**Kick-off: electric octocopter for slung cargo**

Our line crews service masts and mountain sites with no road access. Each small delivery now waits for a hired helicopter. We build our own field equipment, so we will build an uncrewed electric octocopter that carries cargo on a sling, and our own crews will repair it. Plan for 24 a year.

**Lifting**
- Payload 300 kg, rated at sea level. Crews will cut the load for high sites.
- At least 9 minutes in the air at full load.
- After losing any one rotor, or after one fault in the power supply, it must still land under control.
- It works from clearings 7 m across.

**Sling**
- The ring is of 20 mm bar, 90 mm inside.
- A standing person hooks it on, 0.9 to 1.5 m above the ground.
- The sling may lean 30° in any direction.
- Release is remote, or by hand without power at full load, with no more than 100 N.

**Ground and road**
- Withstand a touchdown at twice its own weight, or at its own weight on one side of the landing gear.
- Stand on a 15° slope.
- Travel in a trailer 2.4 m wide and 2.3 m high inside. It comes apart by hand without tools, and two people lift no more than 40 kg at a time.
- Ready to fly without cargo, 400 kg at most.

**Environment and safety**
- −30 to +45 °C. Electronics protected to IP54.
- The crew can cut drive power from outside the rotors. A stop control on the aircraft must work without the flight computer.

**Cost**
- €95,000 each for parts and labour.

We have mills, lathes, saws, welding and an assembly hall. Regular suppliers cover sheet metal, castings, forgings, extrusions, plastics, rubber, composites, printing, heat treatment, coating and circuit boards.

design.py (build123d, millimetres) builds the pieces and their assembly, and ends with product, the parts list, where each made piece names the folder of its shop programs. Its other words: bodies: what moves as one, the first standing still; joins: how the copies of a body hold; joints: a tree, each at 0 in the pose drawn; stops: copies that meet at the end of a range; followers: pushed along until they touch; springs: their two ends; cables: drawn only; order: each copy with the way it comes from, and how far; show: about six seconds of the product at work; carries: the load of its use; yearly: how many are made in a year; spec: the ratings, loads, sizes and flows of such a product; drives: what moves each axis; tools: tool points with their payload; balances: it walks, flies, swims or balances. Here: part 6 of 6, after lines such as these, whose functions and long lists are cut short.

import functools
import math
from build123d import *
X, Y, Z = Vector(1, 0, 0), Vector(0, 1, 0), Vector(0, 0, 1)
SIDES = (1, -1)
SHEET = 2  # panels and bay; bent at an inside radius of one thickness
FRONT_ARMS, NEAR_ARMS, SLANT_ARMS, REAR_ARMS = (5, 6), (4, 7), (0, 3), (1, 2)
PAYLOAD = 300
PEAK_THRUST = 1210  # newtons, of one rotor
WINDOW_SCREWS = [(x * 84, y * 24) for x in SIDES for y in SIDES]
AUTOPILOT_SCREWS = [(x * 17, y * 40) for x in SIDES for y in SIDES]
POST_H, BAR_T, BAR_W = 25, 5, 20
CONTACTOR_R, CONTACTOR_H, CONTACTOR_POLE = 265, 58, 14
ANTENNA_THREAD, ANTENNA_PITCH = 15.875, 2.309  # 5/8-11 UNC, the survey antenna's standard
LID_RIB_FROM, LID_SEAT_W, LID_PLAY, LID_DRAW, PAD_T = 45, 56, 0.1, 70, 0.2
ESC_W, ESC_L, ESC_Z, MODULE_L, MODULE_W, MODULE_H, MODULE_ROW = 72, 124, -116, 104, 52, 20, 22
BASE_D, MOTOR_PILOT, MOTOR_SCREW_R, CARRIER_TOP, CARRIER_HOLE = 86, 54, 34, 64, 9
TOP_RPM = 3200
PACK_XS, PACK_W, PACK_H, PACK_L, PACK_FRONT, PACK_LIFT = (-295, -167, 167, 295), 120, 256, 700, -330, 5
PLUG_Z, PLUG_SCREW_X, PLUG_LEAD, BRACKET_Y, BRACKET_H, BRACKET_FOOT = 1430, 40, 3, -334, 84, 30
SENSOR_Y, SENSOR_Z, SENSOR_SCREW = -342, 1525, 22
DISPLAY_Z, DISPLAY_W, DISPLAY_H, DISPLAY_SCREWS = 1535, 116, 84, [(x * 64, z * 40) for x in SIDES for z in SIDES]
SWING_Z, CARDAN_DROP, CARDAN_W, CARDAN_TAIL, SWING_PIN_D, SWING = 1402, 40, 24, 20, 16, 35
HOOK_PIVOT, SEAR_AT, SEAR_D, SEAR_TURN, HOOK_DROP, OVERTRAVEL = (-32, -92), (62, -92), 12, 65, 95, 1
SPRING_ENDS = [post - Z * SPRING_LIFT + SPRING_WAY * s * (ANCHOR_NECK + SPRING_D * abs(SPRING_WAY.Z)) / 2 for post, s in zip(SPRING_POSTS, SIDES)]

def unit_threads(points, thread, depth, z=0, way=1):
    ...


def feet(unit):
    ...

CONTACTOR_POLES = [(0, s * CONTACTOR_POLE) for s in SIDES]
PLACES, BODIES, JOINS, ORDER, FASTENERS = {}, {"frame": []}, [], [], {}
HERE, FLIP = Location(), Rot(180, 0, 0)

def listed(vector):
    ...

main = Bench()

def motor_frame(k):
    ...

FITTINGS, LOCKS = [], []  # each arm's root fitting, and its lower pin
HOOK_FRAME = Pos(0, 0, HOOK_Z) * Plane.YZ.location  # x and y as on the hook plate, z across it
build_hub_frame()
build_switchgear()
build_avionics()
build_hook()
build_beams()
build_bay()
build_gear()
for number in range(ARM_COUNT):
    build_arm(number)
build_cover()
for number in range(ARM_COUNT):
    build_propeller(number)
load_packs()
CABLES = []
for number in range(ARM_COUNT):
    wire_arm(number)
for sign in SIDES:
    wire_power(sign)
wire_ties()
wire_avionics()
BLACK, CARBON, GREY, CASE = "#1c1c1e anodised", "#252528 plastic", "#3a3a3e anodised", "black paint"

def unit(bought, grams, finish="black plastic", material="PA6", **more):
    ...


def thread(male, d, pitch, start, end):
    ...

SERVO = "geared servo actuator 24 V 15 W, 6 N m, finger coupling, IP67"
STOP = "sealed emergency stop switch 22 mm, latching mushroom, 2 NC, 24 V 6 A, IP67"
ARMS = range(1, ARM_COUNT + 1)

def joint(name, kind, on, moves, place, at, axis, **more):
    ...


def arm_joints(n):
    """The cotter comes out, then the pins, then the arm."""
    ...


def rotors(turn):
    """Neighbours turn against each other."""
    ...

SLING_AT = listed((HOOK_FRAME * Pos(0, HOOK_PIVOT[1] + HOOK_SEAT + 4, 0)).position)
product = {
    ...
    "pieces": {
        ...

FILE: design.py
        "Module pad": unit(f"graphite thermal pad {MODULE_L} x {MODULE_W} x {PAD_T}, die-cut", 1.5, "#4a4a4e plastic", "graphite"),
        "Navigation lamp": unit("LED navigation lamp 24 V 3 W, vented, M12 x 1.5 stud", 70, "#202024 plastic", "PC", threads=[thread(True, 12, 1.5, 0, -9)]),
        "Antenna": unit("disc antenna 100 mm, satellite and data link bands, 5/8-11 mount", 120, material="ASA", threads=[thread(False, ANTENNA_THREAD, ANTENNA_PITCH, 0, 13)]),
        "Contactor": unit("sealed DC contactor 750 V 500 A with precharge and auxiliary contact, coil 24 V 4 W", 450,
                          threads=unit_threads(feet("Contactor"), 5, 9) + unit_threads(CONTACTOR_POLES, 6, 12, CONTACTOR_H, -1)),
        "Current sensor": unit("Hall current sensor 800 A, 24 V, 21 mm window", 70, "blue plastic", threads=unit_threads(feet("Current sensor"), 5, 9)),
        "Feed fuse": unit("finger-safe fuse holder with a 10 x 38 fuse, 600 V DC 3 A", 55, "grey plastic", threads=unit_threads(feet("Feed fuse"), 5, 9)),
        "Converter": unit("isolated DC converter 250 to 450 V in, 24 V 200 W out", 420, "aluminium", "aluminium", threads=unit_threads(feet("Converter"), 5, 9)),
        "Satellite receiver": unit("dual-antenna RTK satellite receiver, CAN, 24 V 3 W", 130, CASE, "aluminium", threads=unit_threads(feet("Radio"), 5, 9)),
        "Radio": unit("data and video radio with two stop outputs and two powered Ethernet ports, 24 V 15 W", 150, CASE, "aluminium", threads=unit_threads(feet("Radio"), 5, 9)),
        "Flight controller": unit("flight controller with three inertial units, barometer and compass, two CAN ports, eight pulse outputs, two isolated supply inputs, 24 V 4 W", 75, "orange plastic", threads=unit_threads(AUTOPILOT_SCREWS, 3, 8)),
        "Stereo camera": unit("stereo obstacle camera, CAN and Ethernet, 24 V 5 W", 190, CASE, "aluminium", threads=unit_threads(WINDOW_SCREWS, 3, 8)),
        "Display": unit("sealed status display 5 inch, CAN, 24 V 2 W", 180, "#050506 plastic", threads=unit_threads(DISPLAY_SCREWS, 3, 8)),
        "Range finder": unit("laser range finder 100 m, CAN, 24 V 2 W, IP67", 180, threads=unit_threads([(0, s * SENSOR_SCREW) for s in SIDES], 5, 10)),
        "Landing camera": unit("landing camera, Ethernet, 24 V 3 W, IP67", 180, threads=unit_threads([(0, s * SENSOR_SCREW) for s in SIDES], 5, 10)),
        **{name: unit(f"standoff insulator M6 x {height}, 1000 V", 20, "red plastic", "polyester", threads=[thread(False, 6, 1, 0, 11), thread(False, 6, 1, height, height - 11)])
           for name, height in (("Bar post", POST_H), ("Fuse post", POST_H + BAR_T))},
        "Arm fuse": unit("bolt-down fuse 500 V DC 100 A", 40, "white plastic", "ceramic and copper"),
        "Feed lug": unit("ring terminal 2.5 mm2, M6", 2, "tin", "copper"),
        "Arm lug": unit("tubular cable lug 10 mm2, M6", 5, "tin", "copper"),
        "Main lug": unit("tubular cable lug 50 mm2, M6", 22, "tin", "copper"),
        "Panel socket": unit("panel socket M12, M16 x 1.5 barrel, 60 V 4 A, IP67", 21, "gold", "brass", threads=[thread(True, 16, 1.5, 0, -17), thread(False, 12, 1, 4, -5)]),
        "Arming plug": unit("M12 plug with two bridges, 60 V 4 A", 14, "red plastic", threads=[thread(True, 12, 1, 4, -4)]),
        "Push button": unit("sealed push button 16 mm, 24 V 3 A", 15, "stainless steel", "stainless steel 304", threads=[thread(True, 16, 1.5, 0, -16)]),
        "Stop button": unit(STOP, 28, "red plastic", threads=[thread(True, 22, 1.5, -0.5, -13)]),
        "Stop nut": unit(STOP, 4, "grey plastic", threads=[thread(False, 22, 1.5, -SHEET, -SHEET - 6)]),
        "Stop contacts": unit(STOP, 28, "grey plastic"),
        "Battery pack": unit("lithium-ion battery pack 355 V 19 Ah with protection board and switch, standby supply and wake input, thermistors, heater, insulation monitor and 315 A fuse, IP54", 32500, "#303034 paint", "aluminium"),
        "Pack socket": unit("finger-safe two-pole blind-mate battery socket 600 V 350 A with signal pins, floating insert", 140, "orange plastic", threads=unit_threads([(s * PLUG_SCREW_X, 0) for s in SIDES], 4, 8)),
        "Load cell": unit("load pin 16 mm, 20 kN, CAN, 24 V, IP67", 130, "stainless steel", "stainless steel 420"),
        "Servo case": unit(SERVO, 150, CASE, "aluminium"),
        "Servo output": unit(SERVO, 20, "stainless steel", "stainless steel 304"),
    },
    "bodies": BODIES,
    "joins": JOINS,  # the seams of hub panels, pods and end caps also get a bead of sealant, which is not drawn
    "joints": [
        # For the road two people unpin each arm, 17 kg, and draw it off its socket; what is left stands 2.1 m high and 2.1 m wide
        *(slide for n in ARMS for slide in arm_joints(n)),
        *(joint(f"rotor {n}", "hinge", f"arm {n}", f"rotor {n}", motor_frame(n - 1), Z * CARRIER_TOP / 2, Z) for n in ARMS),
        joint("lean", "hinge", "frame", "cardan", HERE, Z * SWING_Z, Y, range=[-SWING, SWING], holds_by="load"),
        joint("swing", "hinge", "cardan", "hook", HOOK_FRAME, Vector(), Z, range=[-SWING, SWING], holds_by="load"),
        joint("release", "hinge", "hook", "servo", HOOK_FRAME, Vector(*SEAR_AT), -Z, range=[0, SEAR_TURN]),
        joint("sear", "hinge", "hook", "sear", HOOK_FRAME, Vector(*SEAR_AT), -Z, range=[0, SEAR_TURN]),
        joint("drop", "hinge", "hook", "load beam", HOOK_FRAME, Vector(*HOOK_PIVOT), -Z, range=[-OVERTRAVEL, HOOK_DROP], after={"release": SEAR_TURN}, holds_by=["Sear-1", "Load beam-1"]),
    ],
    "followers": [{"joint": "sear", "between": ["Sear-1", "Servo output-1"], "toward": -1}],
    "springs": [{"copy": "Sear spring-1", **{end: [body, listed((HOOK_FRAME * Pos(point)).position)] for end, body, point in zip(("from", "to"), ("hook", "sear"), SPRING_ENDS)}}],
    "stops": [
        *({"joint": f"arm {n}", "at": 0, "between": [f"Arm socket-{n}", FITTINGS[n - 1]]} for n in ARMS),
        *({"joint": "swing", "at": -side * SWING, "between": ["Cardan block-1", f"Dowel 8x40-{n}"]} for side, n in zip(SIDES, (3, 4))),
        *({"joint": "lean", "at": -side * SWING, "between": ["Cardan block-1", f"Dowel 8x40-{n}"]} for side, n in zip(SIDES, (5, 6))),
        *({"joint": "sear", "at": at, "between": ["Release lever-1", f"Cap screw M4x8-{n}"]} for n, at in ((1, 0), (2, SEAR_TURN))),
        {"joint": "drop", "at": -OVERTRAVEL, "between": ["Load beam-1", "Dowel 8x40-1"]},
        {"joint": "drop", "at": HOOK_DROP, "between": ["Load beam-1", "Dowel 8x40-2"]},
    ],
    "drives": [
        *({"joint": f"rotor {n}", "by": [f"Wound stator-{n}", f"Magnet ring-{n}"], "rated": 60, "peak": 90, "speed": TOP_RPM * 6, "brake": False} for n in ARMS),
        {"joint": "release", "by": ["Servo case-1", "Servo output-1"], "rated": 6, "peak": 10, "speed": 120, "brake": False},
    ],
    "tools": [{"on": "Load beam-1", "at": SLING_AT, "payload_kg": PAYLOAD}],
    "carries": [{"on": ["Load beam-1"], "newtons": round(PAYLOAD * 9.81)}],
    "balances": True,
    # Rails. 355 V, 340 A in hover, 630 A peak: two halves of two packs each, 50 mm2 mains through a current sensor and a 500 A contactor to a pair of busbars.
    #   Two 50 mm2 ties join the pairs: with one contactor open the other carries the hover, 170 A from each of its packs, and all eight rotors run on.
    #   355 V, 42 A, 80 A peak an arm: 100 A fuse, 10 mm2 pair through the root's socket and plug to the controller board, whose 150 A module drives the motor by three 8 mm2 leads.
    #   No encoder, no brake. Each winding loses 1 kW in hover and runs about 105 K over the air; its controller reads the sensor in it, warns the pilot at 160 C and limits the current at 175 C.
    #   That sensor has reinforced insulation from the winding, and a grey two-core lead of its own that carries 3.3 V.
    #   24 V, 5 A: a 200 W converter on each half, fed through a 3 A fuse from ahead of the contactor; diodes on the interface board join them, and either carries the whole load.
    #   Neither pole touches the airframe. Start: each pack's protection board runs on a standby supply from its own cells, and its wake input goes through the socket straight to
    #   the column's lower button on that side. Held for two seconds, it switches those two packs on, or off if they carry no load; the converters start, and the interface board closes the contactors.
    # The flight controller has two feeds for itself alone, on red cables: one from each converter, taken off ahead of the diodes, each with its own 1.1 A fuse.
    # Every branch of the rail has a current limiter, which acts in microseconds at 0.75 A (radio and servo 1.6 A) and folds back to a third of that in a short, so the rail stays at 24 V even on one converter.
    #   One grey cable goes to each of: eight controller boards (and from four of them a lamp); the satellite receiver; the stereo camera; the radio; two current sensors; the hook's servo;
    #   its load cell; the display (on to the column's sockets and upper button and the range finder; the packs' boards share only its CAN bus).
    # Each controller board gets its throttle on a pulse line of its own, and again on a CAN bus that only the motors share, 250 kbit/s; all else is on a second CAN bus.
    #   Both cameras send their video to the radio by Ethernet, which also feeds the landing camera.
    # Stop: each contactor's coil has its own current limiter, stop contact, bridge of the arming plug and transistor. The supervisor can only close a contactor, whose auxiliary
    #   contact then holds it in; the stop button, the arming plug or the pilot's radio stop opens it. The rotors are armed and stopped by radio, from outside their ring.
    "cables": CABLES,
    "order": ORDER,
    "show": [
        {"move": {**rotors(180), "swing": 20}, "seconds": 1.3},
        {"move": {**rotors(360), "swing": 0, "lean": 20}, "seconds": 1.3, "steady": True},
        {"move": {**rotors(540), "lean": 0, "release": SEAR_TURN}, "seconds": 1.3, "steady": True},
        {"move": {**rotors(720), "drop": HOOK_DROP}, "seconds": 1.5},
    ],
    "spec": {
        "grams": 300000,
        "volts": 355,
        "watts": 120000,  # hovering with the full load
        "ip": 54,
        "loads": [{"on": f"Propeller yoke-{FRONT_ARMS[0] + 1}", "newtons": PEAK_THRUST, "way": [0, 0, 1]}],  # on an arm that has no strut
        "hot": {f"Battery pack-{n + 1}": 35 for n in range(len(PACK_XS))},  # the heating mats inside keep the cells warm in frost
    },
}
